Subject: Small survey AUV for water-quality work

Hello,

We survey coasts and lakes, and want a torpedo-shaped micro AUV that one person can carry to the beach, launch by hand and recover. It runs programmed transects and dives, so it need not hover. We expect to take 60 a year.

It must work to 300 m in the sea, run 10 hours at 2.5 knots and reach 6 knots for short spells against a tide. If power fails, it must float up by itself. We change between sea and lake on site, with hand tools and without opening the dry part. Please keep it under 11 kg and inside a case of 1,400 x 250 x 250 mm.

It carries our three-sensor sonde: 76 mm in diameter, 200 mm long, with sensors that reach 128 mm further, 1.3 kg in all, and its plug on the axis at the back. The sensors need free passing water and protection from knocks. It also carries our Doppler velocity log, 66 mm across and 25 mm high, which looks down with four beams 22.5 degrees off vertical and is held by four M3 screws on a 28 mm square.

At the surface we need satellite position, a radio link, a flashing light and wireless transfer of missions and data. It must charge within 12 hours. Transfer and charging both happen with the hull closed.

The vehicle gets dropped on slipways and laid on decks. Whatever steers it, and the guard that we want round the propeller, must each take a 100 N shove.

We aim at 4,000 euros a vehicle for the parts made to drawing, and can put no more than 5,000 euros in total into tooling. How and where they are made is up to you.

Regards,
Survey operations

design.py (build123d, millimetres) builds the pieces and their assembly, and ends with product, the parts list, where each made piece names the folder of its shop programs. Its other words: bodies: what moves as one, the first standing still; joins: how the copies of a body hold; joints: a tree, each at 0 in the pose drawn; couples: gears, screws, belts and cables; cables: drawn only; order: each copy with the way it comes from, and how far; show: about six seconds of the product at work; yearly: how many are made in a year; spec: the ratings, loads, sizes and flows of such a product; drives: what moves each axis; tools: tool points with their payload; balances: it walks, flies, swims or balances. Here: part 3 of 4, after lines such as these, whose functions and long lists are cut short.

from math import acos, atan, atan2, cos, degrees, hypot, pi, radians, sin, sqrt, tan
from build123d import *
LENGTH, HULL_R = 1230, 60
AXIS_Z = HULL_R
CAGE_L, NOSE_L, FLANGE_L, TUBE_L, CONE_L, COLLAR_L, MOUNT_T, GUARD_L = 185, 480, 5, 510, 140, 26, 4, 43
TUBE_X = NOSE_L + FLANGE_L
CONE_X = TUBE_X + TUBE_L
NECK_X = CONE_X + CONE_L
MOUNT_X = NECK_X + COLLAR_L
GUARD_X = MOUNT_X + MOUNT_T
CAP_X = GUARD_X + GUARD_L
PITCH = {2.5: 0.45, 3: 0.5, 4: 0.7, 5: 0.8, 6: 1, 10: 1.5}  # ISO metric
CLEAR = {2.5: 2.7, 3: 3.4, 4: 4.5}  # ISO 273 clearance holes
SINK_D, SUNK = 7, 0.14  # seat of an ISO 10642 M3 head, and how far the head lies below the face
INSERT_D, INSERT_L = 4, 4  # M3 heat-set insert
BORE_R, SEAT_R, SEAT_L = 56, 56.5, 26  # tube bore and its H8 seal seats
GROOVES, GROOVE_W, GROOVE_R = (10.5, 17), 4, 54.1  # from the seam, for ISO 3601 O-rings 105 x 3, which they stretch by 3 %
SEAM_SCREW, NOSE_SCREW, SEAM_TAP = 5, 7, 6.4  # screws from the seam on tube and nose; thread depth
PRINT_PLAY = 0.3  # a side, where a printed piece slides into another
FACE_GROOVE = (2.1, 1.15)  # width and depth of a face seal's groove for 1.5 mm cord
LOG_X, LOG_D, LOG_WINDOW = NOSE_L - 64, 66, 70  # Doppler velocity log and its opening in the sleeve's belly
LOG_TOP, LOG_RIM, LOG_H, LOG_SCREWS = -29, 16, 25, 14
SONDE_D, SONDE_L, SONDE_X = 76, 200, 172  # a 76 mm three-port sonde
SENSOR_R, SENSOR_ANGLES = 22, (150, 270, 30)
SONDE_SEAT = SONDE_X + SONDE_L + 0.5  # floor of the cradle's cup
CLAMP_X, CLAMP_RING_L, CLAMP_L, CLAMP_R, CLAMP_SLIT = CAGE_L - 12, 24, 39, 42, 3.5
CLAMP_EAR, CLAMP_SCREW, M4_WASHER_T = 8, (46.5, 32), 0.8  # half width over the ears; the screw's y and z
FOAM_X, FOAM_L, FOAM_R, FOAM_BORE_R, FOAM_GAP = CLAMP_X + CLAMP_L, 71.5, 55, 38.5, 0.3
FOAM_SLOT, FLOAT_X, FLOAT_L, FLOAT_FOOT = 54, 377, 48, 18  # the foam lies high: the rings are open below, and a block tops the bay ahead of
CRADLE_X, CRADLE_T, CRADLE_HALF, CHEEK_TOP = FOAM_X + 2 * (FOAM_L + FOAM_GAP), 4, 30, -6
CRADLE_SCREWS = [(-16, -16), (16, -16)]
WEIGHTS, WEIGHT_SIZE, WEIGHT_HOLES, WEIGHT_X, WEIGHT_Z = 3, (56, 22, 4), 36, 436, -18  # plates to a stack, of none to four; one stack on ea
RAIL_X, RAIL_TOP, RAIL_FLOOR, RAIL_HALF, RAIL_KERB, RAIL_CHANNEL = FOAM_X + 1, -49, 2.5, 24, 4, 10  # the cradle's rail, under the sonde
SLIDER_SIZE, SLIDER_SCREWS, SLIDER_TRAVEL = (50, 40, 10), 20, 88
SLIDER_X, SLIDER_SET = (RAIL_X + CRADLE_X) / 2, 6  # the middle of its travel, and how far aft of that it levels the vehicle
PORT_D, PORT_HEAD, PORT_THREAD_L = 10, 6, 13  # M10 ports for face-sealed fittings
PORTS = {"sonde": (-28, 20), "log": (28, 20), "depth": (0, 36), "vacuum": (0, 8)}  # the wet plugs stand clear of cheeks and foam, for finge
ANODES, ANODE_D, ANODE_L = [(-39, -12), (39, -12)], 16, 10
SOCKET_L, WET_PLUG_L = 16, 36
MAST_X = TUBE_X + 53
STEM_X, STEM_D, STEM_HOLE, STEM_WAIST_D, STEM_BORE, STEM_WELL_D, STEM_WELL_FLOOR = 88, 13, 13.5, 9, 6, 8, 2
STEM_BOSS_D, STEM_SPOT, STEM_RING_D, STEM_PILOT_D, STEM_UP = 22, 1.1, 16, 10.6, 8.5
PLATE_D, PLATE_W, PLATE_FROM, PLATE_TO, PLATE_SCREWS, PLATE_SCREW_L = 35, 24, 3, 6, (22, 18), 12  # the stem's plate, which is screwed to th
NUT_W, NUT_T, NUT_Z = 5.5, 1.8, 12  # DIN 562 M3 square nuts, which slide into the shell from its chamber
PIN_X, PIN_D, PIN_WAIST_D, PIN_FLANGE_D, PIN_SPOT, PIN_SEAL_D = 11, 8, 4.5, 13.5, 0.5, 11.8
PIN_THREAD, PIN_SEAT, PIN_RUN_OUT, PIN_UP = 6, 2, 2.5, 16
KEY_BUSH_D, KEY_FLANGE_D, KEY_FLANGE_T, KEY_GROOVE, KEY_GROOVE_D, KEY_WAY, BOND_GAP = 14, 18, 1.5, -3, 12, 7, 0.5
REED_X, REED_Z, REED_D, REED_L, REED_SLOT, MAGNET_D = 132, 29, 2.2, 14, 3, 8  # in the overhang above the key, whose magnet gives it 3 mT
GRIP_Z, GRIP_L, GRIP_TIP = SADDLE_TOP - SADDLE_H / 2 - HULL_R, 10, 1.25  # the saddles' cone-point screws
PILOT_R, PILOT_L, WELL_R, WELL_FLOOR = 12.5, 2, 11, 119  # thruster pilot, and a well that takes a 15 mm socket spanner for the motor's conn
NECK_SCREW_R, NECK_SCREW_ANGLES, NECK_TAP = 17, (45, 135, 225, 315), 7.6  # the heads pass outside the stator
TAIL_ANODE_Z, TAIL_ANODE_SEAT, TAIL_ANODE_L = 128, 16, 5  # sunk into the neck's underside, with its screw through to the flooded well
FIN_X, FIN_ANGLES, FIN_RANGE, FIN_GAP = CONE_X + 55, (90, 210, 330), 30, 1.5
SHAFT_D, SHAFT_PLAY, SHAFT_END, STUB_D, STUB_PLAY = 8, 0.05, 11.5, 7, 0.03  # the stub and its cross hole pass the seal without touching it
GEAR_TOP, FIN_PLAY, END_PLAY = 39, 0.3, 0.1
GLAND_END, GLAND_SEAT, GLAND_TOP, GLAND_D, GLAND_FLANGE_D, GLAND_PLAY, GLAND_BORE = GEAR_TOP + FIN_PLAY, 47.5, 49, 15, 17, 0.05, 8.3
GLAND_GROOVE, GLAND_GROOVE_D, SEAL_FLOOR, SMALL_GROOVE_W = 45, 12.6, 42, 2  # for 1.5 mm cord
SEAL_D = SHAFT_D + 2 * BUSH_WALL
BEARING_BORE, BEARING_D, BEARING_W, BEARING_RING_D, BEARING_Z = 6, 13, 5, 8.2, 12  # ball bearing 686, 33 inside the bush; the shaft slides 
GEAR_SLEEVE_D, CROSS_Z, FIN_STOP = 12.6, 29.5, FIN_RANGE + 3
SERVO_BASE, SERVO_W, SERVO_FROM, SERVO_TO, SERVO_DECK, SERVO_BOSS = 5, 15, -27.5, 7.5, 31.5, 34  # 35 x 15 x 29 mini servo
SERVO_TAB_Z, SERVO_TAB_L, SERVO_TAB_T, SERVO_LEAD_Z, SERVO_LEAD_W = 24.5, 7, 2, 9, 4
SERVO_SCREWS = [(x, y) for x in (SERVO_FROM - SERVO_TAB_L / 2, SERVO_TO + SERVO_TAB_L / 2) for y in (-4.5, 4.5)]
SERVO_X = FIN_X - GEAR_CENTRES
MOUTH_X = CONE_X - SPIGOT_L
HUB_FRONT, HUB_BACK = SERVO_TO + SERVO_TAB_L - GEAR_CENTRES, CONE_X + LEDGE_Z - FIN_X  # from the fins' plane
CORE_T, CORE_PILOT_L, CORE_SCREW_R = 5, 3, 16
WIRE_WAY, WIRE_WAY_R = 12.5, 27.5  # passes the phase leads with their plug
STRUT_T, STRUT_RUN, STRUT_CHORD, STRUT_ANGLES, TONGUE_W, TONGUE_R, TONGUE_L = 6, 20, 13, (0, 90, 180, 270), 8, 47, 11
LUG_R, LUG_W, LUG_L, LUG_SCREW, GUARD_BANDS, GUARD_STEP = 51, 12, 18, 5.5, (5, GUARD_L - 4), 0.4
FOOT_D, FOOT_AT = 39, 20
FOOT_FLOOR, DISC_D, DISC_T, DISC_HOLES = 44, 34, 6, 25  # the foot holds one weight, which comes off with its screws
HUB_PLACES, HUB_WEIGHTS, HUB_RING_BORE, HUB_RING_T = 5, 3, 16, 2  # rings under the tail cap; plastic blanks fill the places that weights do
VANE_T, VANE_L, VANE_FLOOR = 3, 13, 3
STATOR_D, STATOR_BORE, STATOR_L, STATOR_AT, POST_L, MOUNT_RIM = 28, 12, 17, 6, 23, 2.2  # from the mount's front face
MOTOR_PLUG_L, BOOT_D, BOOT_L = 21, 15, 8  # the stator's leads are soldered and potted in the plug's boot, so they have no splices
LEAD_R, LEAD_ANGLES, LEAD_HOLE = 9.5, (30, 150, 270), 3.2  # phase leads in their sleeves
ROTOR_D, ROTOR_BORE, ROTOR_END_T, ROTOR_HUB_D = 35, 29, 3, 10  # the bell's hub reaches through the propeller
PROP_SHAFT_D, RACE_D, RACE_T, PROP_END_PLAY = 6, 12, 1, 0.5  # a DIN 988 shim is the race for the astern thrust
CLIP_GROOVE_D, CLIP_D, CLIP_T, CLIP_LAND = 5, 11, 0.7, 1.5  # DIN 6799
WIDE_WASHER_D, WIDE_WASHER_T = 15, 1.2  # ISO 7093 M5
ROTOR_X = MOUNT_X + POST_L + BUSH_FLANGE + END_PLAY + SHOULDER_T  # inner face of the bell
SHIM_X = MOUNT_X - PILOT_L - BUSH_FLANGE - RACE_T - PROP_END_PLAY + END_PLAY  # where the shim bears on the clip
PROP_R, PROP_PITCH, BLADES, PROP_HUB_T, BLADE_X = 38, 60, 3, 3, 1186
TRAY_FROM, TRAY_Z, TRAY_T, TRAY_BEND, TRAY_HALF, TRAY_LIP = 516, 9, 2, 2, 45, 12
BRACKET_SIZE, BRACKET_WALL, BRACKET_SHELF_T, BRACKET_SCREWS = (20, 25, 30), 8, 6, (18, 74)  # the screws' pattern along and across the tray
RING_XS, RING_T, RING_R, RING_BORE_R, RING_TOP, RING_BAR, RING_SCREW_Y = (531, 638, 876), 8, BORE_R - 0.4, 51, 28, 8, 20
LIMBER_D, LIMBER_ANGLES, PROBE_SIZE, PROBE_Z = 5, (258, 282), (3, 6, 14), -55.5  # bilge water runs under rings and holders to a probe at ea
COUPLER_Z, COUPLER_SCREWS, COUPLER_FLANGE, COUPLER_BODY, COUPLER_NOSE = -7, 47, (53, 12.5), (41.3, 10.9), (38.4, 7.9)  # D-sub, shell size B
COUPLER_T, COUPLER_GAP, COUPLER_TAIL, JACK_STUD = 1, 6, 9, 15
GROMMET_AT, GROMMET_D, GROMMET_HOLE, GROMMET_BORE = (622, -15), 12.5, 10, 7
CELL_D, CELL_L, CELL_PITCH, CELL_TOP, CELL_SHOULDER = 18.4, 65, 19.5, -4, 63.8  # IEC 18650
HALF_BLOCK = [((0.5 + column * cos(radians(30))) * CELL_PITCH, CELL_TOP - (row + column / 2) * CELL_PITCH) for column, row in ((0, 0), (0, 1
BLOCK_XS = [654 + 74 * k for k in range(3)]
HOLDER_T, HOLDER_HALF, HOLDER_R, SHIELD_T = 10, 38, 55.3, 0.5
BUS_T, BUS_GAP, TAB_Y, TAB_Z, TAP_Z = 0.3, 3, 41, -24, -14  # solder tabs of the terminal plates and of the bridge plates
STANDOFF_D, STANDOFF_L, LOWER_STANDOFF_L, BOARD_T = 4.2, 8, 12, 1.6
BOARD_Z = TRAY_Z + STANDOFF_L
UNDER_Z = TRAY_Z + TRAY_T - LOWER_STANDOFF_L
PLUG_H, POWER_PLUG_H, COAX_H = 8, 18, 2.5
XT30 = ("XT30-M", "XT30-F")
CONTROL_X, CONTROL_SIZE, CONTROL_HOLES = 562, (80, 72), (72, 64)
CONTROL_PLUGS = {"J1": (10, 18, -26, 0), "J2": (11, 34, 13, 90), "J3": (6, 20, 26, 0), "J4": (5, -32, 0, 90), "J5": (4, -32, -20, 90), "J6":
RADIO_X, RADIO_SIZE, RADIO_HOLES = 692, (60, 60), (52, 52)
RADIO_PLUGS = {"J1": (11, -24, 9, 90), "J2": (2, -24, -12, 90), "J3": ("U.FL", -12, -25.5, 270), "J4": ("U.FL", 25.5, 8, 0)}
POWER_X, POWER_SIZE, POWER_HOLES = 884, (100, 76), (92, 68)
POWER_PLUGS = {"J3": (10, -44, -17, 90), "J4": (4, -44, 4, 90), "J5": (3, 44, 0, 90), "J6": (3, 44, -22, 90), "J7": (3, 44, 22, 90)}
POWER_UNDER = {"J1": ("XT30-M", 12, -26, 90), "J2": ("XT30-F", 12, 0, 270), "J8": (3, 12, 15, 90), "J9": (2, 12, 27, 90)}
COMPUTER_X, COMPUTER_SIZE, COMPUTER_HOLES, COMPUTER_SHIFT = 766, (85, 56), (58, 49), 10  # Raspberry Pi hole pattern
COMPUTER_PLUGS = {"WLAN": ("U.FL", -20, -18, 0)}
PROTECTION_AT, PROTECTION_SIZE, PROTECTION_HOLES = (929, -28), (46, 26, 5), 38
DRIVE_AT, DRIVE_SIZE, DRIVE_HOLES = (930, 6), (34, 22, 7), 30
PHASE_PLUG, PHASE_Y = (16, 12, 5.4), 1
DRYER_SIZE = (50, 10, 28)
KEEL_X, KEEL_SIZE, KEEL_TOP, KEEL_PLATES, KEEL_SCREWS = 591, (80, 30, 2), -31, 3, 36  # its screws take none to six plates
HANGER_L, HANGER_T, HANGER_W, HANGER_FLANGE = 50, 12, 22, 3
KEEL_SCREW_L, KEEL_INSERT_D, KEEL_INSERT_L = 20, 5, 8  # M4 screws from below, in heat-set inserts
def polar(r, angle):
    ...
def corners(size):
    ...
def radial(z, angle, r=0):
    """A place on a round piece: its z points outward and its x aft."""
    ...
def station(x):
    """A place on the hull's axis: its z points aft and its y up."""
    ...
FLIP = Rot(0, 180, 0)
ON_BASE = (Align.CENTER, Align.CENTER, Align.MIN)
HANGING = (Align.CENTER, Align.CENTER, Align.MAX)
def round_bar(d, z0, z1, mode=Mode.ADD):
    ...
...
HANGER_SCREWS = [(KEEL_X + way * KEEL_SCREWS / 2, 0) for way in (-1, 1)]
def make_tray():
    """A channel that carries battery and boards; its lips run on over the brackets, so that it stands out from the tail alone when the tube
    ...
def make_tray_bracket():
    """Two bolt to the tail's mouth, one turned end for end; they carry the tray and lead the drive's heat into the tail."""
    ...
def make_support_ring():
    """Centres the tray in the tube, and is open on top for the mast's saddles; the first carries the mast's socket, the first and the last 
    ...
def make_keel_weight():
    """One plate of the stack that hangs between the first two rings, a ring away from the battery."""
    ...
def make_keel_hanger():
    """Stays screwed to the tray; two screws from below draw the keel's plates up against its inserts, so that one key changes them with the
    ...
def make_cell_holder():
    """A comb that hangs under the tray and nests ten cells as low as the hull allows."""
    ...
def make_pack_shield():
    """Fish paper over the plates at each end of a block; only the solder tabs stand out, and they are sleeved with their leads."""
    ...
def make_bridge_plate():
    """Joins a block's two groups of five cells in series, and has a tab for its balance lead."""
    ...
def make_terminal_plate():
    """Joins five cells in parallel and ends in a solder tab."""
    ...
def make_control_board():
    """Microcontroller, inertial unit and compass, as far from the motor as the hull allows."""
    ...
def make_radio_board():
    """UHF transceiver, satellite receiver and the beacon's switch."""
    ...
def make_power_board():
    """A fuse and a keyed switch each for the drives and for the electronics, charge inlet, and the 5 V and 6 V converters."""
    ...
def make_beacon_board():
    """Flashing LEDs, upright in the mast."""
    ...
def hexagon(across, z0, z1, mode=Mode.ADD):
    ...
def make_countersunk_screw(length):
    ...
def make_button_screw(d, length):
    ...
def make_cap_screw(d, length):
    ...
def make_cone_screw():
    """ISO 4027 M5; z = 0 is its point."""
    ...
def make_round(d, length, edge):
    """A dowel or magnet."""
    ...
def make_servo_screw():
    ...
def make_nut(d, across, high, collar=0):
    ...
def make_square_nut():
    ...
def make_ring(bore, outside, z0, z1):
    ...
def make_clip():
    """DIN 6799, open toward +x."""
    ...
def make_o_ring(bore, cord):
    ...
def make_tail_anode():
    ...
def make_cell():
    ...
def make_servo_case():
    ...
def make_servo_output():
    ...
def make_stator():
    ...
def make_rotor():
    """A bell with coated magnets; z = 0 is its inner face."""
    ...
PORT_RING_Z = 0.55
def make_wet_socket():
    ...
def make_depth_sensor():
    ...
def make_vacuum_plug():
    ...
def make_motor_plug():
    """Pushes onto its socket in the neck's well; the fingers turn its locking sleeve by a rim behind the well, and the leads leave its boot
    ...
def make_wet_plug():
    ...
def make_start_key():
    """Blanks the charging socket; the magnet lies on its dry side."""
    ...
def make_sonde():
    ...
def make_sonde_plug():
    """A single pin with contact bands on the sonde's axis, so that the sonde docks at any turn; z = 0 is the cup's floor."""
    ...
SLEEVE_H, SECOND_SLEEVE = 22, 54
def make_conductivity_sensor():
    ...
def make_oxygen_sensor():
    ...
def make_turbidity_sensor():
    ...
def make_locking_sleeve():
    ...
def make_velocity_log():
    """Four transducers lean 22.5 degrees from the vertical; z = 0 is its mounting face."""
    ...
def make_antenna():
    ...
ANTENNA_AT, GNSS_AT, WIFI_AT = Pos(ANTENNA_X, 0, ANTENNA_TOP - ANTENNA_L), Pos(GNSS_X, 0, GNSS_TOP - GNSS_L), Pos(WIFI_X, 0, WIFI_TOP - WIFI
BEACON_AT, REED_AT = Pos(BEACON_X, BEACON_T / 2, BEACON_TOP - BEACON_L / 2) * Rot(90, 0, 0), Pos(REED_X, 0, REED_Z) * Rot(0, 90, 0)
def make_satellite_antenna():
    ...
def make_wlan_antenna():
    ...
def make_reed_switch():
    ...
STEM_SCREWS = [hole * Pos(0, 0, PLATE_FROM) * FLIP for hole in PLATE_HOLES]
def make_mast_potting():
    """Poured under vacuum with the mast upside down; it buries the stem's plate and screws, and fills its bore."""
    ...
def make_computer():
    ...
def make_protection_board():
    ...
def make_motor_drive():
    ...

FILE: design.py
def make_plug(ways):
    """A keyed socket with its lead's plug in it."""
    with BuildPart() as part:
        if ways == "U.FL":
            Box(3, 3, 0.5, align=ON_BASE)
            round_bar(2.2, 0, COAX_H)
        elif ways in XT30:
            Box(10.2, 5.2, POWER_PLUG_H, align=ON_BASE)
            chamfer(edges().filter_by(Axis.Z).group_by(Axis.X)[0], 1.5)
        else:
            Box(2 * ways + 1.9, 4.5, PLUG_H - 2, align=ON_BASE)
            Box(2 * ways + 1.4, 3.4, PLUG_H, align=ON_BASE)
    return part.part


def make_phase_plug():
    """A socket with the phase leads' plug in it, keyed by two bevels."""
    with BuildPart() as part:
        Box(*PHASE_PLUG, align=ON_BASE)
        chamfer(edges().filter_by(Axis.X).group_by(Axis.Z)[0], 1.5)
    return part.part


def coupler_half():
    """Flange, body and contacts of a D-sub; z = 0 is the flange's back."""
    Box(*COUPLER_FLANGE, COUPLER_T, align=ON_BASE)
    Box(*COUPLER_BODY, COUPLER_TAIL / 2, align=HANGING)
    Box(36, 5.5, COUPLER_TAIL, align=HANGING)
    with GridLocations(COUPLER_SCREWS, 0, 2, 1):
        Hole(1.55)


def make_mast_socket():
    with BuildPart() as part:
        coupler_half()
        Box(*COUPLER_NOSE, COUPLER_T + COUPLER_GAP, align=ON_BASE)
    return part.part


def make_mast_plug():
    with BuildPart() as part:
        coupler_half()
        Box(COUPLER_NOSE[0] + 1.2, COUPLER_NOSE[1] + 1.2, COUPLER_GAP + 0.6, align=ON_BASE)
        with Locations((0, 0, COUPLER_T)):
            Box(COUPLER_NOSE[0] + 0.2, COUPLER_NOSE[1] + 0.2, COUPLER_GAP, align=ON_BASE, mode=Mode.SUBTRACT)
    return part.part

def make_jack_post():
    with BuildPart() as part:
        hexagon(5, 0, COUPLER_GAP)
        round_bar(3, -JACK_STUD, 0)
        round_bar(3, 1, COUPLER_GAP, Mode.SUBTRACT)
    return part.part


def make_grommet():
    with BuildPart() as part:
        round_bar(GROMMET_D, -2, TRAY_T + 2)
        revolve(ring_groove(0, TRAY_T, GROMMET_HOLE / 2, GROMMET_HOLE), Axis.Z, mode=Mode.SUBTRACT)
        Hole(GROMMET_BORE / 2)
    return part.part


def make_box(size):
    with BuildPart() as part:
        Box(*size, align=ON_BASE)
    return part.part


def make_thermistor():
    """Lies against a cell whose axis is z."""
    with BuildPart() as part:
        block(-CELL_D / 2 - 2, -CELL_D / 2 + 1, -2.5, 2.5, 0, 10)
        Cylinder(CELL_D / 2, 30, mode=Mode.SUBTRACT)
    return part.part


# ================================================================ places
def inside(x, y=0, z=0):
    """A place measured from the hull's axis, z up."""
    return Pos(x, y, AXIS_Z + z)


FINS = [station(FIN_X) * radial(0, angle) for angle in FIN_ANGLES]
SERVOS = [station(SERVO_X) * radial(0, angle) for angle in FIN_ANGLES]
MAST = inside(MAST_X, 0, HULL_R)
KEY = MAST * ON_BOSS * Pos(0, 0, KEY_FLANGE_T)
SADDLES = [MAST * post * Pos(0, 0, GRIP_Z) for post in (ON_STEM, ON_PIN)]
GRIPS = [place * end for place, waist in zip(SADDLES, (STEM_WAIST_D, PIN_WAIST_D)) for end in saddle_ends((waist + GRIP_TIP) / 2)]
PORT = {name: station(NOSE_L) * Pos(*at) * FLIP for name, at in PORTS.items()}
MOTOR_PORT = station(CONE_X + WELL_FLOOR)
CORE = station(FIN_X + HUB_FRONT)
FOOT = station(GUARD_X + FOOT_AT) * radial(0, 270, FOOT_FLOOR)
CHEEKS = [inside(WEIGHT_X, side * CRADLE_HALF, WEIGHT_Z) * Rot(-90 * side, 0, 0) for side in (-1, 1)]
WEIGHT_SCREWS = [cheek * Pos(way * WEIGHT_HOLES / 2, 0) for cheek in CHEEKS for way in (-1, 1)]
SLIDER = inside(SLIDER_X + SLIDER_SET, 0, RAIL_TOP)
SLIDER_SEATS = [SLIDER * Pos(way * SLIDER_SCREWS / 2, 0, -RAIL_FLOOR) * FLIP for way in (-1, 1)]
HUB_RINGS = [station(GUARD_X + HUB_POCKET_Z + k * HUB_RING_T) for k in range(HUB_PLACES)]
ANODE_SEATS = [station(NOSE_L) * Pos(*at) * FLIP for at in ANODES]
SENSORS = [station(SONDE_X) * Pos(*polar(SENSOR_R, angle)) * FLIP for angle in SENSOR_ANGLES]
CLAMP_BOLT = station(CLAMP_X) * Pos(0, *CLAMP_SCREW) * Rot(0, 90, 0)
CLAMP_RINGS = (CAGE_L - NOSE_SCREW, CAGE_L + NOSE_SCREW)
SCREW_RINGS = (TUBE_X + TUBE_L - SEAM_SCREW, TUBE_X + SEAM_SCREW, NOSE_L - NOSE_SCREW, *CLAMP_RINGS[::-1])
LUGS = [station(GUARD_X + LUG_SCREW) * radial(0, angle) for angle in STRUT_ANGLES[:3]]
TRAY_TOP = TRAY_Z + TRAY_T
COUPLER = station(RING_XS[0]) * Pos(0, COUPLER_Z) * FLIP
JACKS = [COUPLER * Pos(way * COUPLER_SCREWS / 2, 0) for way in (-1, 1)]
COUPLER_BACK = COUPLER_GAP + 2 * COUPLER_T
# In each block one group of five cells points aft and the other forward, and the blocks alternate.
CELLS = [station(x) * Pos(side * y, z) * (Pos() if side == (-1) ** k else Pos(0, 0, CELL_L) * FLIP) for k, x in enumerate(BLOCK_XS) for side in (-1, 1) for y, z in HALF_BLOCK]
PLUGS = [(board, ways, inside(x0 + x, y, BOARD_Z + BOARD_T) * Rot(0, 0, angle)) for board, x0, plugs in
         (("Control board-1", CONTROL_X, CONTROL_PLUGS), ("Radio board-1", RADIO_X, RADIO_PLUGS), ("Power board-1", POWER_X, POWER_PLUGS), ("Mission computer-1", COMPUTER_X, COMPUTER_PLUGS))
         for ways, x, y, angle in plugs.values()]
PLUGS += [("Power board-1", ways, inside(POWER_X + x, y, BOARD_Z) * Rot(0, 0, angle) * FLIP) for ways, x, y, angle in POWER_UNDER.values()]
PLUG_NAMES = {2: "Two-way plug", 3: "Three-way plug", 4: "Four-way plug", 5: "Five-way plug", 6: "Six-way plug", 10: "Ten-way plug", 11: "Eleven-way plug",
              "XT30-M": "Power plug", "XT30-F": "Drive plug", "U.FL": "Coax plug"}
PROBE_XS = (RING_XS[0] - PROBE_SIZE[0] / 2, RING_XS[2] + RING_T + PROBE_SIZE[0] / 2)
PHASE_X, PHASE_Z = DRIVE_AT[0] + DRIVE_SIZE[0] / 2, TRAY_Z - DRIVE_SIZE[2] / 2


def plugs_of(kind):
    return [place for _, ways, place in PLUGS if ways == kind]


def placed(piece, places):
    return [place * piece for place in places]


if __name__ == "__main__":
    m3x6, m3x8, m4x10, insert = make_button_screw(3, 6), make_button_screw(3, 8), make_button_screw(4, 10), make_ring(3, INSERT_D, -INSERT_L, 0)
    sunk_m3x10, m4_washer, m4_nut = Pos(0, 0, -SUNK) * make_countersunk_screw(10), make_ring(4.3, 9, 0, M4_WASHER_T), make_nut(4, 7, 3.2, 1.8)
    assembly = Compound(children=[
        station(TUBE_X) * make_hull_tube(),  # Hull tube-1
        station(CONE_X) * make_tail_cone(),  # Tail cone-1
        station(NOSE_L) * make_front_bulkhead(),  # Front bulkhead-1
        station(CAGE_L) * make_nose_sleeve(),  # Nose sleeve-1
        station(0) * make_sensor_cage(),  # Sensor cage-1
        *placed(make_o_ring(2 * GROOVE_R, 3), [station(seam + way * (z + GROOVE_W / 2)) for seam, way in ((CONE_X, -1), (TUBE_X, 1)) for z in GROOVES]),  # Hull O-ring
        *placed(make_countersunk_screw(8), [station(x) * at for x in SCREW_RINGS for at in seam_screws(0, HULL_R - SUNK)] + [lug * Pos(0, 0, LUG_R - SUNK) for lug in LUGS]),  # Skin screw
        *placed(make_fin(), FINS),  # Fin
        *placed(make_fin_shaft(), FINS),  # Fin shaft
        *placed(make_countersunk_screw(6), [fin * at * Pos(0, 0, -SUNK) for fin in FINS for at in FIN_SCREWS]),  # Fin screw
        *placed(make_fin_gland(), FINS),  # Fin gland
        *placed(make_o_ring(12.5, 1.5), [fin * Pos(0, 0, GLAND_GROOVE) for fin in FINS]),  # Gland O-ring
        *placed(make_ring(SHAFT_D, SEAL_D, 0, 1), [fin * Pos(0, 0, SEAL_FLOOR) for fin in FINS]),  # Backup ring
        *placed(make_o_ring(7.65, 1.5), [fin * Pos(0, 0, SEAL_FLOOR + 1.8) for fin in FINS]),  # Shaft seal
        *placed(make_fin_bush(), [fin * Pos(0, 0, GLAND_TOP) for fin in FINS]),  # Fin bush
        station(FIN_X) * make_bearing_hub(),  # Bearing hub-1
        *placed(sunk_m3x10, [station(FIN_X) * at for at in HUB_SCREWS]),  # Hub screw
        *placed(make_ring(BEARING_RING_D + 0.2, BEARING_D, 0, BEARING_W), [fin * Pos(0, 0, BEARING_Z) for fin in FINS]),  # Bearing outer ring
        *placed(make_ring(BEARING_BORE, BEARING_RING_D, 0, BEARING_W), [fin * Pos(0, 0, BEARING_Z) for fin in FINS]),  # Bearing inner ring
        *placed(make_follower_gear(), FINS),  # Follower gear
        *placed(sunk_m3x10, [fin * cross_screw(GEAR_SLEEVE_D / 2) for fin in FINS]),  # Cross screw
        CORE * make_servo_core(),  # Servo core-1
        *placed(sunk_m3x10, [CORE * Pos(0, 0, -CORE_T) * at for at in CORE_SCREWS]),  # Core screw
        *placed(make_servo_case(), SERVOS),  # Servo case
        *placed(make_servo_output(), SERVOS),  # Servo output
        *placed(make_servo_screw(), [servo * Pos(x, y, SERVO_TAB_Z + SERVO_TAB_T) for servo in SERVOS for x, y in SERVO_SCREWS]),  # Servo screw
        *placed(make_leader_gear(), [servo * Pos(0, 0, GEAR_BOTTOM) for servo in SERVOS]),  # Leader gear
        *placed(make_ring(3.2, 7, 0, 0.5), [servo * Pos(0, 0, GEAR_TOP) for servo in SERVOS]),  # Gear washer
        *placed(m3x6, [servo * Pos(0, 0, GEAR_TOP + 0.5) for servo in SERVOS]),  # Gear screw
        MOTOR_PORT * make_wet_socket(),  # Motor socket-1
        MOTOR_PORT * Pos(0, 0, PORT_HEAD) * make_motor_plug(),  # Motor plug-1
        station(NECK_X) * make_strut_collar(),  # Strut collar-1
        station(NECK_X) * make_shaft_cup(),  # Shaft cup-1
        station(MOUNT_X) * make_motor_mount(),  # Motor mount-1
        *placed(make_button_screw(3, 35), [station(MOUNT_X + MOUNT_RIM) * Pos(*polar(NECK_SCREW_R, angle)) for angle in NECK_SCREW_ANGLES]),  # Neck screw
        *placed(make_ring(2.2, LEAD_HOLE, -PILOT_L - 1, MOUNT_T + 1), [station(MOUNT_X) * Pos(*polar(LEAD_R, angle)) for angle in LEAD_ANGLES]),  # Lead sleeve
        *placed(make_flanged_bush(), [station(MOUNT_X - PILOT_L) * FLIP, station(MOUNT_X + POST_L)]),  # Flanged bush
        station(SHIM_X) * make_ring(PROP_SHAFT_D + 0.1, RACE_D, 0, RACE_T),  # Thrust shim-1
        station(SHIM_X - CLIP_T) * make_clip(),  # Shaft clip-1
        station(MOUNT_X + STATOR_AT) * make_stator(),  # Thruster stator-1
        station(ROTOR_X) * make_rotor(),  # Thruster rotor-1
        station(ROTOR_X) * make_propeller_shaft(),  # Propeller shaft-1
        station(ROTOR_X + ROTOR_END_T) * make_propeller(),  # Propeller-1
        station(ROTOR_X + ROTOR_END_T + PROP_HUB_T) * make_ring(5.3, WIDE_WASHER_D, 0, WIDE_WASHER_T),  # Propeller washer-1
        station(ROTOR_X + ROTOR_END_T + PROP_HUB_T + WIDE_WASHER_T) * make_nut(5, 8, 4.7, 1.5),  # Propeller nut-1
        station(GUARD_X) * make_guard_ring(),  # Guard ring-1
        station(CAP_X) * make_tail_cap(),  # Tail cap-1
        station(CAP_X - VANE_FLOOR) * FLIP * m4x10,  # Cap screw-1
        *placed(make_hub_weight(), HUB_RINGS[:HUB_WEIGHTS]),  # Hub weight
        *placed(make_hub_blank(), HUB_RINGS[HUB_WEIGHTS:]),  # Hub blank
        FOOT * make_tail_weight(),  # Tail weight-1
        *placed(sunk_m3x10, [FOOT * at for at in DISC_SCREWS]),  # Foot screw
        *placed(insert, [FOOT * Pos(0, 0, -DISC_T) * at for at in DISC_SCREWS]),  # Foot insert
        MAST * make_mast(),  # Mast-1
        MAST * make_mast_potting(),  # Mast potting-1
        MAST * ON_PIN * make_mast_pin(),  # Mast pin-1
        MAST * ON_PIN * Pos(0, 0, -PIN_SPOT - FACE_GROOVE[1] / 2) * make_o_ring(7.65, 1.5),  # Pin O-ring-1
        MAST * ON_STEM * make_mast_stem(),  # Mast stem-1
        *placed(make_button_screw(3, PLATE_SCREW_L), [MAST * at for at in STEM_SCREWS]),  # Stem screw
        *placed(make_square_nut(), [MAST * hole * Pos(0, 0, NUT_Z) for hole in PLATE_HOLES]),  # Stem nut
        MAST * ON_STEM * Pos(0, 0, FACE_GROOVE[1] / 2 - STEM_SPOT) * make_o_ring(STEM_RING_D, 1.5),  # Stem O-ring-1
        SADDLES[0] * make_mast_saddle(),  # Mast saddle-1
        SADDLES[1] * make_pin_saddle(),  # Pin saddle-1
        *placed(make_cone_screw(), GRIPS),  # Saddle screw
        MAST * ANTENNA_AT * make_antenna(),  # UHF antenna-1
        MAST * GNSS_AT * make_satellite_antenna(),  # Satellite antenna-1
        MAST * WIFI_AT * make_wlan_antenna(),  # WLAN antenna-1
        MAST * BEACON_AT * make_beacon_board(),  # Beacon board-1
        MAST * REED_AT * make_reed_switch(),  # Reed switch-1
        KEY * Pos(0, 0, -KEY_FLANGE_T) * make_key_bush(),  # Key bush-1
        *placed(make_wet_socket(), [PORT["sonde"], PORT["log"]]),  # Wet socket
        KEY * make_wet_socket(),  # Key socket-1
        KEY * Pos(0, 0, PORT_HEAD) * make_start_key(),  # Start key-1
        KEY * Pos(0, 0, PORT_HEAD + SOCKET_L + 0.5) * make_round(MAGNET_D, MAGNET_D, 0.2),  # Key magnet-1
        *placed(make_wet_plug(), [PORT[name] * Pos(0, 0, PORT_HEAD) for name in ("sonde", "log")]),  # Wet plug
        PORT["depth"] * make_depth_sensor(),  # Depth sensor-1
        PORT["vacuum"] * make_vacuum_plug(),  # Vacuum plug-1
        *placed(make_o_ring(11, 1.5), [port * Pos(0, 0, PORT_RING_Z) for port in (*PORT.values(), KEY, MOTOR_PORT)]),  # Port O-ring
        *placed(make_ring(CLEAR[4], ANODE_D, 0, ANODE_L), ANODE_SEATS),  # Anode
        *placed(make_cap_screw(4, 16), [seat * Pos(0, 0, ANODE_L) for seat in ANODE_SEATS]),  # Anode screw
        station(CONE_X) * ANODE_POCKET * make_tail_anode(),  # Tail anode-1
        station(CONE_X) * ANODE_POCKET * Pos(0, 0, TAIL_ANODE_L) * sunk_m3x10,  # Tail anode screw-1
        *placed(make_trim_weight(), [cheek * Pos(0, 0, k * WEIGHT_SIZE[2]) for cheek in CHEEKS for k in range(WEIGHTS)]),  # Trim weight
        *placed(make_button_screw(3, 20), [at * Pos(0, 0, WEIGHTS * WEIGHT_SIZE[2]) for at in WEIGHT_SCREWS]),  # Weight screw
        *placed(insert, WEIGHT_SCREWS),  # Cradle insert
        SLIDER * make_sliding_weight(),  # Sliding weight-1
        *placed(m4_washer, SLIDER_SEATS),  # Slider washer
        *placed(m4x10, [seat * Pos(0, 0, M4_WASHER_T) for seat in SLIDER_SEATS]),  # Slider screw
        station(CRADLE_X) * make_payload_cradle(),  # Payload cradle-1
        *placed(m4x10, [station(NOSE_L - CRADLE_T) * Pos(*at) * FLIP for at in CRADLE_SCREWS]),  # Cradle screw
        inside(LOG_X, 0, LOG_TOP) * make_velocity_log(),  # Velocity log-1
        *placed(m3x8, [inside(LOG_X + x, y, LOG_TOP + CRADLE_T) for x, y in corners((2 * LOG_SCREWS, 2 * LOG_SCREWS))]),  # Log screw
        station(SONDE_SEAT) * make_sonde_plug(),  # Sonde plug-1
        *placed(make_buoyancy_ring(), [station(FOAM_X + FOAM_GAP + k * FOAM_L) for k in range(2)]),  # Buoyancy ring
        station(FLOAT_X) * make_buoyancy_block(),  # Buoyancy block-1
        station(CLAMP_X) * make_sonde_clamp(),  # Sonde clamp-1
        *placed(m4_washer, [CLAMP_BOLT * side * Pos(0, 0, CLAMP_EAR) for side in (Pos(), FLIP)]),  # Clamp washer
        CLAMP_BOLT * Pos(0, 0, CLAMP_EAR + M4_WASHER_T) * make_cap_screw(4, 25),  # Clamp screw-1
        CLAMP_BOLT * FLIP * Pos(0, 0, CLAMP_EAR + M4_WASHER_T) * m4_nut,  # Clamp nut-1
        station(SONDE_X) * make_sonde(),  # Sonde-1
        SENSORS[0] * make_conductivity_sensor(),  # Conductivity sensor-1
        SENSORS[1] * make_oxygen_sensor(),  # Oxygen sensor-1
        SENSORS[2] * make_turbidity_sensor(),  # Turbidity sensor-1
        *placed(make_locking_sleeve(), SENSORS + [SENSORS[0] * Pos(0, 0, SECOND_SLEEVE)]),  # Locking sleeve
        inside(0, 0, TRAY_Z) * make_tray(),  # Tray-1
        *placed(make_tray_bracket(), [station(BRACKET_X), station(BRACKET_X) * FLIP]),  # Tray bracket
        *placed(make_cap_screw(3, 35), [station(CONE_X - BRACKET_SIZE[2]) * at for at in MOUTH_HOLES]),  # Bracket screw
        *placed(m3x8, [inside(x, y, TRAY_TOP) for x, y in SHELF_SCREWS]),  # Shelf screw
        *placed(make_support_ring(), [station(x) for x in RING_XS]),  # Support ring
        *placed(make_cell_holder(), [station(x) for x in HOLDER_XS]),  # Cell holder
        *placed(make_cell(), CELLS),  # Cell
        *placed(make_ring(11, 17.5, 0, 0.3), [cell * Pos(0, 0, CELL_SHOULDER) for cell in CELLS]),  # Pole ring
        *placed(make_bridge_plate(), [station(x - BUS_T) for x in BLOCK_XS]),  # Bridge plate
        *placed(make_terminal_plate(), [station(x + CELL_L) * side for x in BLOCK_XS for side in (Pos(0, 0, BUS_T) * FLIP, Pos())]),  # Terminal plate
        *placed(make_pack_shield(), [station(x + dx) for x in BLOCK_XS for dx in (-BUS_T - SHIELD_T, CELL_L + BUS_T)]),  # Pack shield
        station(BLOCK_XS[2] + 30) * Pos(-HALF_BLOCK[3][0], HALF_BLOCK[3][1]) * make_thermistor(),  # Thermistor-1
        *placed(m3x6, [inside(x, y, TRAY_TOP) for x, y in HOLDER_SCREWS + RING_SCREWS + HANGER_SCREWS + DRIVE_SCREWS]),  # Tray screw
        *placed(insert, [inside(x, y, TRAY_Z) for x, y in HOLDER_SCREWS + RING_SCREWS + HANGER_SCREWS]),  # Chassis insert
        *placed(insert, [lug * Pos(0, 0, TONGUE_R) for lug in LUGS]),  # Strut insert
        *placed(insert, [station(x) * at for x in CLAMP_RINGS for at in seam_screws(0, SEAT_R - PRINT_PLAY - 0.05)]),  # Clamp insert
        *placed(make_ring(3, STANDOFF_D, 0, STANDOFF_L), [inside(x, y, TRAY_Z) for x, y in UPPER_STANDOFFS]),  # Standoff
        *placed(make_ring(3, STANDOFF_D, 0, LOWER_STANDOFF_L), [inside(x, y, TRAY_TOP) * FLIP for x, y in LOWER_STANDOFFS]),  # Lower standoff
        *placed(make_ring(2.5, STANDOFF_D, 0, STANDOFF_L), [inside(x, y, TRAY_Z) for x, y in COMPUTER_STANDOFFS]),  # Computer standoff
        inside(CONTROL_X, 0, BOARD_Z) * make_control_board(),  # Control board-1
        inside(RADIO_X, 0, BOARD_Z) * make_radio_board(),  # Radio board-1
        inside(POWER_X, 0, BOARD_Z) * make_power_board(),  # Power board-1
        inside(COMPUTER_X, 0, BOARD_Z) * make_computer(),  # Mission computer-1
        inside(*PROTECTION_AT, UNDER_Z) * make_protection_board(),  # Protection board-1
        inside(*DRIVE_AT, TRAY_Z) * make_motor_drive(),  # Motor drive-1
        *placed(m3x6, [inside(x, y, BOARD_Z + BOARD_T) for x, y in UPPER_STANDOFFS] + [inside(x, y, UNDER_Z - BOARD_T) * FLIP for x, y in LOWER_STANDOFFS]),  # Board screw
        *placed(make_button_screw(2.5, 6), [inside(x, y, BOARD_Z + BOARD_T) for x, y in COMPUTER_STANDOFFS]),  # Computer screw
        *placed(make_plug(2), plugs_of(2)),  # Two-way plug
        *placed(make_plug(3), plugs_of(3)),  # Three-way plug
        *placed(make_plug(4), plugs_of(4)),  # Four-way plug
        *placed(make_plug(5), plugs_of(5)),  # Five-way plug
        *placed(make_plug(6), plugs_of(6)),  # Six-way plug
        *placed(make_plug(10), plugs_of(10)),  # Ten-way plug
        *placed(make_plug(11), plugs_of(11)),  # Eleven-way plug
        *placed(make_plug("XT30-M"), plugs_of("XT30-M")),  # Power plug
        *placed(make_plug("XT30-F"), plugs_of("XT30-F")),  # Drive plug
        *placed(make_plug("U.FL"), plugs_of("U.FL")),  # Coax plug
        inside(PHASE_X + PHASE_PLUG[0] / 2, PHASE_Y, PHASE_Z - PHASE_PLUG[2] / 2) * make_phase_plug(),  # Phase plug-1
        COUPLER * make_mast_socket(),  # Mast socket-1
        COUPLER * Pos(0, 0, COUPLER_BACK) * FLIP * make_mast_plug(),  # Mast plug-1

        *placed(make_jack_post(), [jack * Pos(0, 0, COUPLER_T) * Rot(0, 0, 30) for jack in JACKS]),  # Jack post
        *placed(make_ring(3.2, 7, 0, 0.5), [jack * FLIP * Pos(0, 0, RING_T) for jack in JACKS]),  # Jack washer
        *placed(make_nut(3, 5.5, 2.4, 1.6), [jack * FLIP * Pos(0, 0, RING_T + 0.5) for jack in JACKS]),  # Jack nut
        *placed(make_cap_screw(3, 5), [jack * Pos(0, 0, COUPLER_BACK) for jack in JACKS]),  # Plug screw
        inside(*GROMMET_AT, TRAY_Z) * make_grommet(),  # Grommet-1
        *placed(make_keel_weight(), [inside(KEEL_X, 0, KEEL_TOP - (k + 1) * KEEL_SIZE[2]) for k in range(KEEL_PLATES)]),  # Keel weight
        inside(KEEL_X, 0, KEEL_TOP) * make_keel_hanger(),  # Keel hanger-1
        *placed(make_ring(4, KEEL_INSERT_D, -KEEL_INSERT_L, 0), [inside(x, y, KEEL_TOP) * FLIP for x, y in HANGER_SCREWS]),  # Keel insert
        *placed(make_cap_screw(4, KEEL_SCREW_L), [inside(x, y, KEEL_TOP - KEEL_PLATES * KEEL_SIZE[2]) * FLIP for x, y in HANGER_SCREWS]),  # Keel screw
        *placed(make_box(PROBE_SIZE), [inside(x, 0, PROBE_Z) for x in PROBE_XS]),  # Leak probe
        inside(KEEL_X, (HANGER_T + DRYER_SIZE[1]) / 2, KEEL_TOP + HANGER_FLANGE + 1) * make_box(DRYER_SIZE),  # Desiccant-1
    ])


# ================================================================ product
def copies(name, *numbers):
    """copies("Fin", 3) are the first three; copies("Fin", 2, 3) the second to the third."""
    return [f"{name}-{k}" for k in range(numbers[0] if numbers[1:] else 1, numbers[-1] + 1)]


def made(name, material, finish, **more):
    return {name: {"folder": name.lower().replace(" ", "_"), "material": material, "finish": finish, **more}}


def bought(name, what, finish=None, **more):
    return {name: {"bought": what, **({"finish": finish} if finish else {}), **more}}


def thread(male, d, start, end):
    return {"male": male, "d": d, "pitch": PITCH[d], "from": list(start), "to": list(end)}


def a4(name, what):
    return bought(name, what, "stainless steel", material="stainless steel 316")


ALUMINIUM, STAINLESS, ACETAL, BLACK, RED = "aluminium 6061-T6", "stainless steel 316", "acetal (POM)", "black plastic", "#f0142d"
PORT_THREAD = [thread(True, PORT_D, (0, 0, 0), (0, 0, -PORT_THREAD_L))]
SERVO = "digital mini servo 35 x 15 x 29, 6 V 1.2 A, 0.45 N m, 0.11 s per 60 degrees, with position potentiometer"
MOTOR = "flooded brushless outrunner motor kit 2817, 250 rpm/V, 22 V 260 W, potted stator and coated magnets"
PIECES = {
    **made("Hull tube", ALUMINIUM, f"{RED} paint"),
    **made("Tail cone", ALUMINIUM, "black"),  # here and on bulkhead, glands, the mast's posts and motor mount the colour is that of the anodising
    **made("Front bulkhead", ALUMINIUM, "black"),
    **made("Nose sleeve", "PP", BLACK),
    **made("Sensor cage", "PA12", BLACK),
    **made("Sonde clamp", "PA12", BLACK),
    **made("Payload cradle", "PA12", BLACK),
    **made("Buoyancy ring", "foam", "yellow plastic"),  # ring and block are rigid closed-cell PVC foam for 300 m, of 250 kg/m3
    **made("Buoyancy block", "foam", "yellow plastic"),
    **made("Trim weight", STAINLESS, "stainless steel"),
    **made("Sliding weight", STAINLESS, "stainless steel"),
    **made("Tail weight", STAINLESS, "stainless steel"),
    **made("Hub weight", STAINLESS, "stainless steel"),
    **made("Hub blank", "PP", BLACK),
    **made("Keel weight", STAINLESS, "stainless steel"),
    **made("Keel hanger", "PA12", "white plastic"),
    **made("Mast", "resin", "clear", threads=[thread(False, PIN_THREAD, (PIN_X, 0, PIN_THREAD_FROM), (PIN_X, 0, PIN_THREAD_TO))]),
    **made("Key bush", STAINLESS, "stainless steel"),
    **made("Mast stem", ALUMINIUM, "black"),
    **made("Mast pin", ALUMINIUM, "black", threads=[thread(True, PIN_THREAD, (0, 0, PIN_UP), (0, 0, PIN_SEAT + 2))]),
    **made("Mast saddle", ALUMINIUM, "aluminium"),
    **made("Pin saddle", ALUMINIUM, "aluminium"),
    **made("Fin", "PA12", f"{RED} plastic"),
    **made("Fin shaft", STAINLESS, "stainless steel"),
    **made("Fin gland", ALUMINIUM, "black"),
    **made("Fin bush", ACETAL, BLACK),
    **made("Flanged bush", ACETAL, BLACK),
    **made("Bearing hub", ALUMINIUM, "aluminium"),
    **made("Leader gear", "brass C360", "brass"),
    **made("Follower gear", "brass C360", "brass"),
    **made("Servo core", "PA12", "orange plastic"),
    **made("Strut collar", "PA12", BLACK),
    **made("Motor mount", ALUMINIUM, "dark grey"),
    **made("Propeller shaft", STAINLESS, "stainless steel"),
    **made("Propeller", "PA12", BLACK),
    **made("Guard ring", "PA12", BLACK),
    **made("Tail cap", ACETAL, BLACK),
    **made("Tray", "aluminium 5052-H32", "aluminium"),
    **made("Tray bracket", ALUMINIUM, "aluminium"),
    **made("Support ring", "PA12", "white plastic"),
    **made("Cell holder", "PA12", BLACK),
    **made("Bridge plate", "steel DC01", "nickel"),  # battery strip, which is sold nickel plated
    **made("Terminal plate", "steel DC01", "nickel"),  # battery strip, which is sold nickel plated
    **made("Pack shield", "card", "green plastic"),
    **made("Control board", "FR4", "green plastic"),
    **made("Radio board", "FR4", "green plastic"),
    **made("Power board", "FR4", "green plastic"),
    **made("Beacon board", "FR4", "white plastic"),
    **made("Shaft cup", "PA12", BLACK),
    **a4("Skin screw", "ISO10642 M3x8"), **a4("Fin screw", "ISO10642 M3x6"), **a4("Neck screw", "ISO7380 M3x35"),
    **a4("Cross screw", "ISO10642 M3x10"), **a4("Hub screw", "ISO10642 M3x10"), **a4("Core screw", "ISO10642 M3x10"), **a4("Foot screw", "ISO10642 M3x10"),
    **a4("Gear screw", "ISO7380 M3x6"), **a4("Gear washer", "ISO7089 M3"), **a4("Servo screw", "TAPPING 2.2x6.5"),
    **a4("Propeller washer", "ISO 7093 wide washer 5.3 x 15 x 1.2"), **a4("Propeller nut", "ISO7040 M5"), **a4("Cap screw", "ISO7380 M4x10"), **a4("Stem screw", "ISO7380 M3x12"),
    **a4("Weight screw", "ISO7380 M3x20"), **a4("Anode screw", "ISO4762 M4x16"), **a4("Cradle screw", "ISO7380 M4x10"), **a4("Log screw", "ISO7380 M3x8"),
    **a4("Clamp screw", "ISO4762 M4x25"), **a4("Clamp nut", "ISO10511 M4"), **a4("Clamp washer", "ISO7089 M4"), **a4("Slider screw", "ISO7380 M4x10"), **a4("Slider washer", "ISO7089 M4"),
    **a4("Bracket screw", "ISO4762 M3x35"), **a4("Shelf screw", "ISO7380 M3x8"), **a4("Tray screw", "ISO7380 M3x6"),
    **a4("Board screw", "ISO7380 M3x6"), **a4("Computer screw", "ISO7380 M2.5x6"), **a4("Keel screw", "ISO4762 M4x20"), **bought("Keel insert", "INSERT M4x8"),
    **bought("Saddle screw", "ISO 4027 set screw with cone point, M5 x 10", "stainless steel", material=STAINLESS, threads=[thread(True, 5, (0, 0, GRIP_L), (0, 0, 2))]),
    **bought("Stem nut", "DIN 562 square nut M3", "stainless steel", material=STAINLESS, threads=[thread(False, 3, (0, 0, 0), (0, 0, NUT_T))]),
    **bought("Chassis insert", "INSERT M3x4"), **a4("Strut insert", "INSERT M3x4"), **a4("Clamp insert", "INSERT M3x4"), **a4("Cradle insert", "INSERT M3x4"), **a4("Foot insert", "INSERT M3x4"),
    **bought("Standoff", "STANDOFF M3x8"), **bought("Lower standoff", "STANDOFF M3x12"), **bought("Computer standoff", "STANDOFF M2.5x8"),
    **bought("Bearing outer ring", "BEARING 686"), **bought("Bearing inner ring", "BEARING 686"), **bought("Key magnet", "MAGNET 8x8"),
    **bought("Hull O-ring", "ORING 105x3", material="rubber NBR"),  # drawn stretched, as it sits in its groove
    **bought("Gland O-ring", "ORING 12.5x1.5", material="rubber NBR"),
    **bought("Shaft seal", "ORING 7.65x1.5", material="rubber NBR"), **bought("Pin O-ring", "ORING 7.65x1.5", material="rubber NBR"),
    **bought("Port O-ring", "ORING 11x1.5", material="rubber NBR"), **bought("Stem O-ring", "ORING 16x1.5", material="rubber NBR"),
    **bought("Backup ring", "PTFE backup ring 8 x 10.5 x 1", "white plastic", material="PTFE", grams=0.1),
    **a4("Jack washer", "ISO7089 M3"), **a4("Jack nut", "ISO10511 M3"), **a4("Plug screw", "ISO4762 M3x5"),
    **a4("Thrust shim", "DIN 988 shim 6 x 12 x 1"), **a4("Shaft clip", "DIN6799 5"),
    **bought("Jack post", "D-sub jack screw M3, 6 high", "nickel", material="brass C360", threads=[thread(True, 3, (0, 0, 0), (0, 0, -JACK_STUD)), thread(False, 3, (0, 0, COUPLER_GAP), (0, 0, 1))]),
    **bought("Mast socket", "D-sub 13W3 socket, three coaxial and ten 5 A contacts", "nickel", grams=13),
    **bought("Mast plug", "D-sub 13W3 plug, three coaxial and ten 5 A contacts", "nickel", grams=12),
    **bought("Mast potting", "clear marine polyurethane potting resin", "clear", material="resin"),
    **bought("Anode", "zinc anode 16 x 10, drilled for M4", "zinc", material="zinc"),
    **bought("Tail anode", "zinc anode 16 x 5, countersunk for M3", "zinc", material="zinc"), **a4("Tail anode screw", "ISO10642 M3x10"),
    **bought("Grommet", "cable grommet 7 x 10 x 12.5, for 2 mm sheet", "black rubber", material="rubber EPDM"),
    **bought("Pole ring", "self-adhesive insulating ring for the plus pole of an 18650", "green plastic", material="card", grams=0.05),
    **bought("Lead sleeve", "silicone cable sleeve 2.2 x 3.2 x 8", "black rubber", material="silicone", grams=0.05),
    **bought("Cell", "lithium-ion cell 18650, 3.6 V 3.5 Ah, in a nickel-plated steel can", "green paint", material="steel DC01", grams=48),
    **bought("Servo case", SERVO, BLACK, grams=23),
    **bought("Servo output", SERVO, "steel", grams=3, threads=[thread(False, 3, (0, 0, GEAR_TOP - 0.2), (0, 0, GEAR_TOP - 7))]),
    **bought("Thruster stator", MOTOR, BLACK, grams=52),
    **bought("Thruster rotor", MOTOR, "black", grams=48),
    **bought("Motor socket", "wet-mate bulkhead connector M10, anodised, 3 contacts, 15 A, 300 m", "black", material=ALUMINIUM, grams=14, threads=PORT_THREAD),
    **bought("Motor plug", "wet-mate cable plug with locking sleeve and side-entry potting boot, 3 solder contacts, 15 A", BLACK, grams=10),
    **bought("Wet socket", "wet-mate bulkhead connector M10, anodised, 4 contacts, 5 A, 300 m", "black", material=ALUMINIUM, grams=14, threads=PORT_THREAD),
    **bought("Key socket", "wet-mate bulkhead connector M10, 4 contacts, 5 A, 300 m", "brass", grams=30, threads=PORT_THREAD),
    **bought("Wet plug", "wet-mate cable plug with locking sleeve, 4 contacts", BLACK, grams=10),
    **bought("Start key", "wet-mate blanking plug with locking sleeve and magnet pocket", BLACK, grams=10),
    **bought("Depth sensor", "pressure sensor M10, anodised, 100 bar, I2C, 3.3 V", "black", material=ALUMINIUM, grams=9, threads=PORT_THREAD),
    **bought("Vacuum plug", "pressure relief valve M10, anodised, opens at 0.8 bar, with vacuum test port, 300 m", "black", material=ALUMINIUM, grams=10, threads=PORT_THREAD),
    **bought("Velocity log", "Doppler velocity log 1 MHz, 66 x 25, 10 to 30 V 3 W, 300 m", "dark grey", grams=170,
             threads=[thread(False, 3, (x, y, 0), (x, y, -6)) for x, y in corners((2 * LOG_SCREWS, 2 * LOG_SCREWS))]),
    **bought("Sonde", "three-port water-quality sonde, 76 mm, RS-232, 500 m", "dark grey plastic", grams=1060),
    **bought("Sonde plug", "wet-mate single-pin docking plug, 4 contact bands", BLACK, grams=12),
    **bought("Conductivity sensor", "conductivity and temperature sensor for the sonde", "titanium", grams=65),
    **bought("Oxygen sensor", "optical dissolved-oxygen sensor for the sonde", "titanium", grams=105),
    **bought("Turbidity sensor", "turbidity sensor for the sonde", "dark grey plastic", grams=55),
    **bought("Locking sleeve", "sensor locking sleeve for the sonde", "red plastic", material=ACETAL, grams=6),
    # All three antennas are sold tuned for potting; what the cured mast still pulls the first two is taken out in the radio board's pi networks
    **bought("UHF antenna", "helical antenna for potting, tuned to 868 MHz in polyurethane (permittivity 3), with coaxial lead", "copper", grams=3),
    **bought("Satellite antenna", "active ceramic-loaded quadrifilar helix antenna for potting, tuned to 1575 MHz in polyurethane, 3.3 V, with coaxial lead", "white plastic", grams=7),
    **bought("WLAN antenna", "sleeve dipole antenna 2.4 GHz for potting, with coaxial lead", "copper", grams=1),
    **bought("Reed switch", "reed switch, normally open, closes at 1.5 mT, 100 V 0.5 A", "glass", grams=0.1),
    **bought("Mission computer", "Raspberry Pi Compute Module 4 on its carrier, with heat sink and U.FL socket for wireless LAN, 5 V 4 W", "green plastic", grams=50),
    **bought("Protection board", "6S lithium-ion protection and balancing board, 40 A, with thermistor input", "blue plastic", grams=14),
    **bought("Motor drive", "sensorless brushless motor controller 7 to 26 V 30 A with settable current limit, on an aluminium base", "blue", grams=20,
             threads=[thread(False, 3, (x - DRIVE_AT[0], y - DRIVE_AT[1], 0), (x - DRIVE_AT[0], y - DRIVE_AT[1], -5)) for x, y in DRIVE_SCREWS]),
    **bought("Thermistor", "NTC thermistor 10k, self-adhesive", BLACK, grams=0.3),
    **bought("Leak probe", "sponge-tip leak probe, self-adhesive", "blue plastic", grams=0.5),
    **bought("Desiccant", "silica gel pack 10 g, self-adhesive", "white plastic", grams=11),
    **{name: {"bought": f"JST PH socket with plug, {ways} ways, 2 A", "finish": "white plastic", "grams": 0.15 * ways} for ways, name in PLUG_NAMES.items() if isinstance(ways, int)},
    **bought("Power plug", "XT30 male socket with female plug, 15 A", "yellow plastic", grams=2),
    **bought("Drive plug", "XT30 female socket with male plug, 15 A", "yellow plastic", grams=2),
    **bought("Phase plug", "MR30 socket with plug, 3 ways, 15 A", "yellow plastic", grams=3),
    **bought("Coax plug", "U.FL socket with plug", "brass", grams=0.1),
}

FIN_NAMES = ("top", "port", "starboard")
PLUG_COPIES = [(board, f"{PLUG_NAMES[ways]}-{[w for _, w, _ in PLUGS[:k + 1]].count(ways)}", place) for k, (board, ways, place) in enumerate(PLUGS)]
SENSOR_COPIES = ["Conductivity sensor-1", "Oxygen sensor-1", "Turbidity sensor-1"]
IN_MAST = ["UHF antenna-1", "Satellite antenna-1", "WLAN antenna-1", "Beacon board-1"]
JOINS = [
    *[join for k in (1, 2, 3) for join in ([f"Fin gland-{k}", "Tail cone-1", "glue"], [f"Fin bush-{k}", f"Fin gland-{k}", "press"], [f"Bearing outer ring-{k}", "Bearing hub-1", "press"])],
    *[[name, "Motor mount-1", "press"] for name in copies("Flanged bush", 2)],
    *[[piece, "Motor mount-1", "glue"] for piece in ("Thruster stator-1", *copies("Lead sleeve", 3))],
    *[[piece, "Mast-1", "glue"] for piece in ("Mast potting-1", "Key bush-1")], ["Key magnet-1", "Start key-1", "glue"],
    *[[piece, "Mast potting-1", "glue"] for piece in (*IN_MAST, "Reed switch-1", "Mast stem-1")],
    # Wet plugs and key push onto their sockets by hand and are held by screwed sleeves
    *[[plug, socket, "press"] for plug, socket in (*zip(copies("Wet plug", 2), copies("Wet socket", 2)), ("Start key-1", "Key socket-1"), ("Motor plug-1", "Motor socket-1"))],
    ["Sonde plug-1", "Payload cradle-1", "glue"], ["Buoyancy block-1", "Payload cradle-1", "glue"], ["Buoyancy ring-1", "Buoyancy ring-2", "glue"], ["Sonde clamp-1", "Sonde-1", "clamp"],
    # The sensors plug into the sonde, which feeds them, and their captive sleeves screw down by hand
    *[[sensor, "Sonde-1", "press"] for sensor in SENSOR_COPIES],
    *[[sleeve, sensor, "press"] for sleeve, sensor in zip(copies("Locking sleeve", 4), SENSOR_COPIES + SENSOR_COPIES[:1])],
    # Inserts are set hot, and standoffs clinch into the sheet
    *[[insert, holder, "press"] for insert, holder in zip(copies("Chassis insert", 20), [h for h in copies("Cell holder", 6) + copies("Support ring", 3) + ["Keel hanger-1"] for _ in range(2)])],
    *[[insert, host, "press"] for name, count, host in (("Strut insert", 3, "Strut collar-1"), ("Foot insert", 2, "Guard ring-1"), ("Clamp insert", 10, "Sonde clamp-1"), ("Cradle insert", 4, "Payload cradle-1"),
                                                        ("Keel insert", 2, "Keel hanger-1"), ("Standoff", 12, "Tray-1"), ("Lower standoff", 2, "Tray-1"), ("Computer standoff", 4, "Tray-1")) for insert in copies(name, count)],
    # Resistance spot welds on the cells' poles
    *[[f"Cell-{k + 1}", plate, "weld"] for k in range(30) for plate in (f"Bridge plate-{k // 10 + 1}", f"Terminal plate-{k // 5 + 1}")],
    *[[ring, cell, "glue"] for ring, cell in zip(copies("Pole ring", 30), copies("Cell", 30))],
    *[join for k in (1, 2, 3) for join in ([f"Pack shield-{2 * k - 1}", f"Bridge plate-{k}", "glue"], *[[f"Pack shield-{2 * k}", plate, "glue"] for plate in copies("Terminal plate", 2 * k - 1, 2 * k)])],
    *[[plug, board, "solder"] for board, plug, _ in PLUG_COPIES], ["Phase plug-1", "Motor drive-1", "solder"],
    ["Thermistor-1", "Cell-24", "glue"], ["Leak probe-1", "Support ring-1", "glue"], ["Leak probe-2", "Support ring-3", "glue"], ["Desiccant-1", "Keel hanger-1", "glue"],
]


def cable(d, finish, *points):
    """Straight runs through corners measured from the hull's axis, bent round each at 3.2 diameters."""
    points = [Vector(x, y, AXIS_Z + z) for x, y, z in points]
    ways = [(b - a).normalized() for a, b in zip(points, points[1:])]
    through = [(points[0], ways[0])]
    for corner, before, after in zip(points[1:], ways, ways[1:]):
        reach = 3.2 * d * tan(radians(before.get_angle(after)) / 2)
        through += [(corner - before * reach, before), (corner + after * reach, after)]
    through.append((points[-1], ways[-1]))
    return {"d": d, "finish": f"{finish} rubber", "through": [["hull", [round(v, 2) for v in at], [round(v, 3) for v in way]] for at, way in through]}


def rise(x0, plug, z):
    """From the top of a board's plug straight up to that height."""
    ways, x, y, _ = plug
    return [(x0 + x, y, BOARD_Z + BOARD_T + (COAX_H if ways == "U.FL" else PLUG_H)), (x0 + x, y, z)]


def drop(plug, z, aside=0):
    """From one of the power board's lower plugs straight down to that height."""
    ways, x, y, _ = plug
    return [(POWER_X + x, y + aside, BOARD_Z - (POWER_PLUG_H if ways in XT30 else PLUG_H)), (POWER_X + x, y + aside, z)]


def pad(dx, dy, z):
    """From that height up to a pad of the protection board."""
    x, y = PROTECTION_AT[0] + dx, PROTECTION_AT[1] + dy
    return [(x, y, z), (x, y, UNDER_Z - PROTECTION_SIZE[2])]


def servo_lead(angle):
    """From the tail's mouth to a servo's case."""
    return [(x, *polar(r, angle)) for x, r in ((MOUTH_X + 4, SERVO_LANE_R), (MOUTH_X + 16, SERVO_LEAD_Z), (SERVO_X + SERVO_FROM, SERVO_LEAD_Z))]


def phase_lead(dy):
    """From the drive's plug round a service loop, along the servo core's lower valley and through the hub to the neck's socket."""
    y, floor = PHASE_Y + dy, CONE_X + WELL_FLOOR - PORT_THREAD_L
    loop = [(PHASE_X + PHASE_PLUG[0], y, PHASE_Z), (MOUTH_X, y, PHASE_Z), (MOUTH_X, y, -22), (MOUTH_X - 28, y, -22), (MOUTH_X - 28, dy, -38), (CONE_X - 8, dy, -38)]
    return cable(2, "blue", *loop, (CONE_X + 12, dy, -WIRE_WAY_R), (FIN_X + 16, dy, -WIRE_WAY_R), (floor - 8, dy, 0), (floor, dy, 0))


def stator_lead(angle):
    """In one length from the plug's boot to the stator; its turn round boot and cup lets the thruster stand 30 off the neck while it is plugged in."""
    x = CONE_X + WELL_FLOOR + PORT_HEAD + MOTOR_PLUG_L + BOOT_L / 2
    turn = [(x + 1.7 * k, *polar(LEAD_R + 1.5, angle + 60 * (k - 4))) for k in range(4)]
    return cable(2, "blue", (x - 1, *polar(BOOT_D / 2, angle - 270)), *turn, (x + 6.8, *polar(LEAD_R, angle)), (MOUNT_X + STATOR_AT, *polar(LEAD_R, angle)))


def bypass(x, side):
    """From a terminal plate's tab aft, outside the tabs that follow, and through the last ring."""
    return [(x, side * TAB_Y, TAB_Z), (x + 12, side * TAB_Y, TAB_Z), (x + 34, side * (TAB_Y + 5.5), TAB_Z + 7), (PACK_END, side * (TAB_Y + 5.5), TAB_Z + 7)]


def bridge_tap(k):
    """From a bridge plate's tab aft, above the tabs that follow, to the protection board."""
    x, lane = BLOCK_XS[k], TAP_Z + 10 - 2 * k
    return cable(1.2, "white", (x, -TAB_Y, TAP_Z), (x + 6, -TAB_Y, TAP_Z), (x + 22, -TAB_Y, lane), (PACK_END - 8, -TAB_Y, lane), (PACK_END + 8, -TAB_Y, lane - 11), *pad(-4 + 2 * k, -9, lane - 11))


SERVO_LANE_R, PACK_END = 18, RING_XS[2] + RING_T + 10
LOOP_Z, LOOP_X, MAST_LANE_Z = 36, 570, 32


def service_loop(plug, lane, *start):
    """From the bulkhead aft over the control board and back to its plug: slack to hold the bulkhead clear while plugging."""
    return cable(2.5, "black", *start, (CONTROL_X - 24, lane, LOOP_Z), (LOOP_X, lane, LOOP_Z), (LOOP_X, CONTROL_PLUGS[plug][2], LOOP_Z), *rise(CONTROL_X, CONTROL_PLUGS[plug], LOOP_Z)[::-1])


def in_mast(dx, y, z, *before):
    """Through these places in the mast, across at height z, and down the stem, dx and y off its axis."""
    return [(MAST_X + x, aside, HULL_R + up) for x, aside, up in (*before, (STEM_X + dx, y, z))] + [(MAST_X + STEM_X + dx, y, MAST_LANE_Z)]


def mast_lead(d, colour, lane, from_mast):
    """Forward to the mast's plug just inside the tube's mouth."""
    plug = RING_XS[0] - COUPLER_BACK - COUPLER_TAIL
    return cable(d, colour, *from_mast, (MAST_X + 55, lane, MAST_LANE_Z), (plug - 9, lane, MAST_LANE_Z), (plug - 9, lane, COUPLER_Z), (plug, lane, COUPLER_Z))


def chassis_lead(d, colour, lane, in_grommet, from_board):
    """From the mast's socket aft under the tray, past the keel's hanger and up to a board."""
    x, y = (a + b for a, b in zip(GROMMET_AT, in_grommet))
    start = RING_XS[0] + COUPLER_TAIL
    return cable(d, colour, (start, lane, COUPLER_Z), (start + 5, lane, COUPLER_Z), (start + 24, y, COUPLER_Z), (x, y, COUPLER_Z), (x, y, from_board[1][2]), *from_board[::-1])


TERMINAL_XS = [x + CELL_L + BUS_T for x in BLOCK_XS]
DRY_END, WET_END, PROBE_TOP = NOSE_L + PORT_THREAD_L, NOSE_L - WET_PLUG_L, PROBE_Z + PROBE_SIZE[2]
DRIVE_FACE = TRAY_Z - DRIVE_SIZE[2]
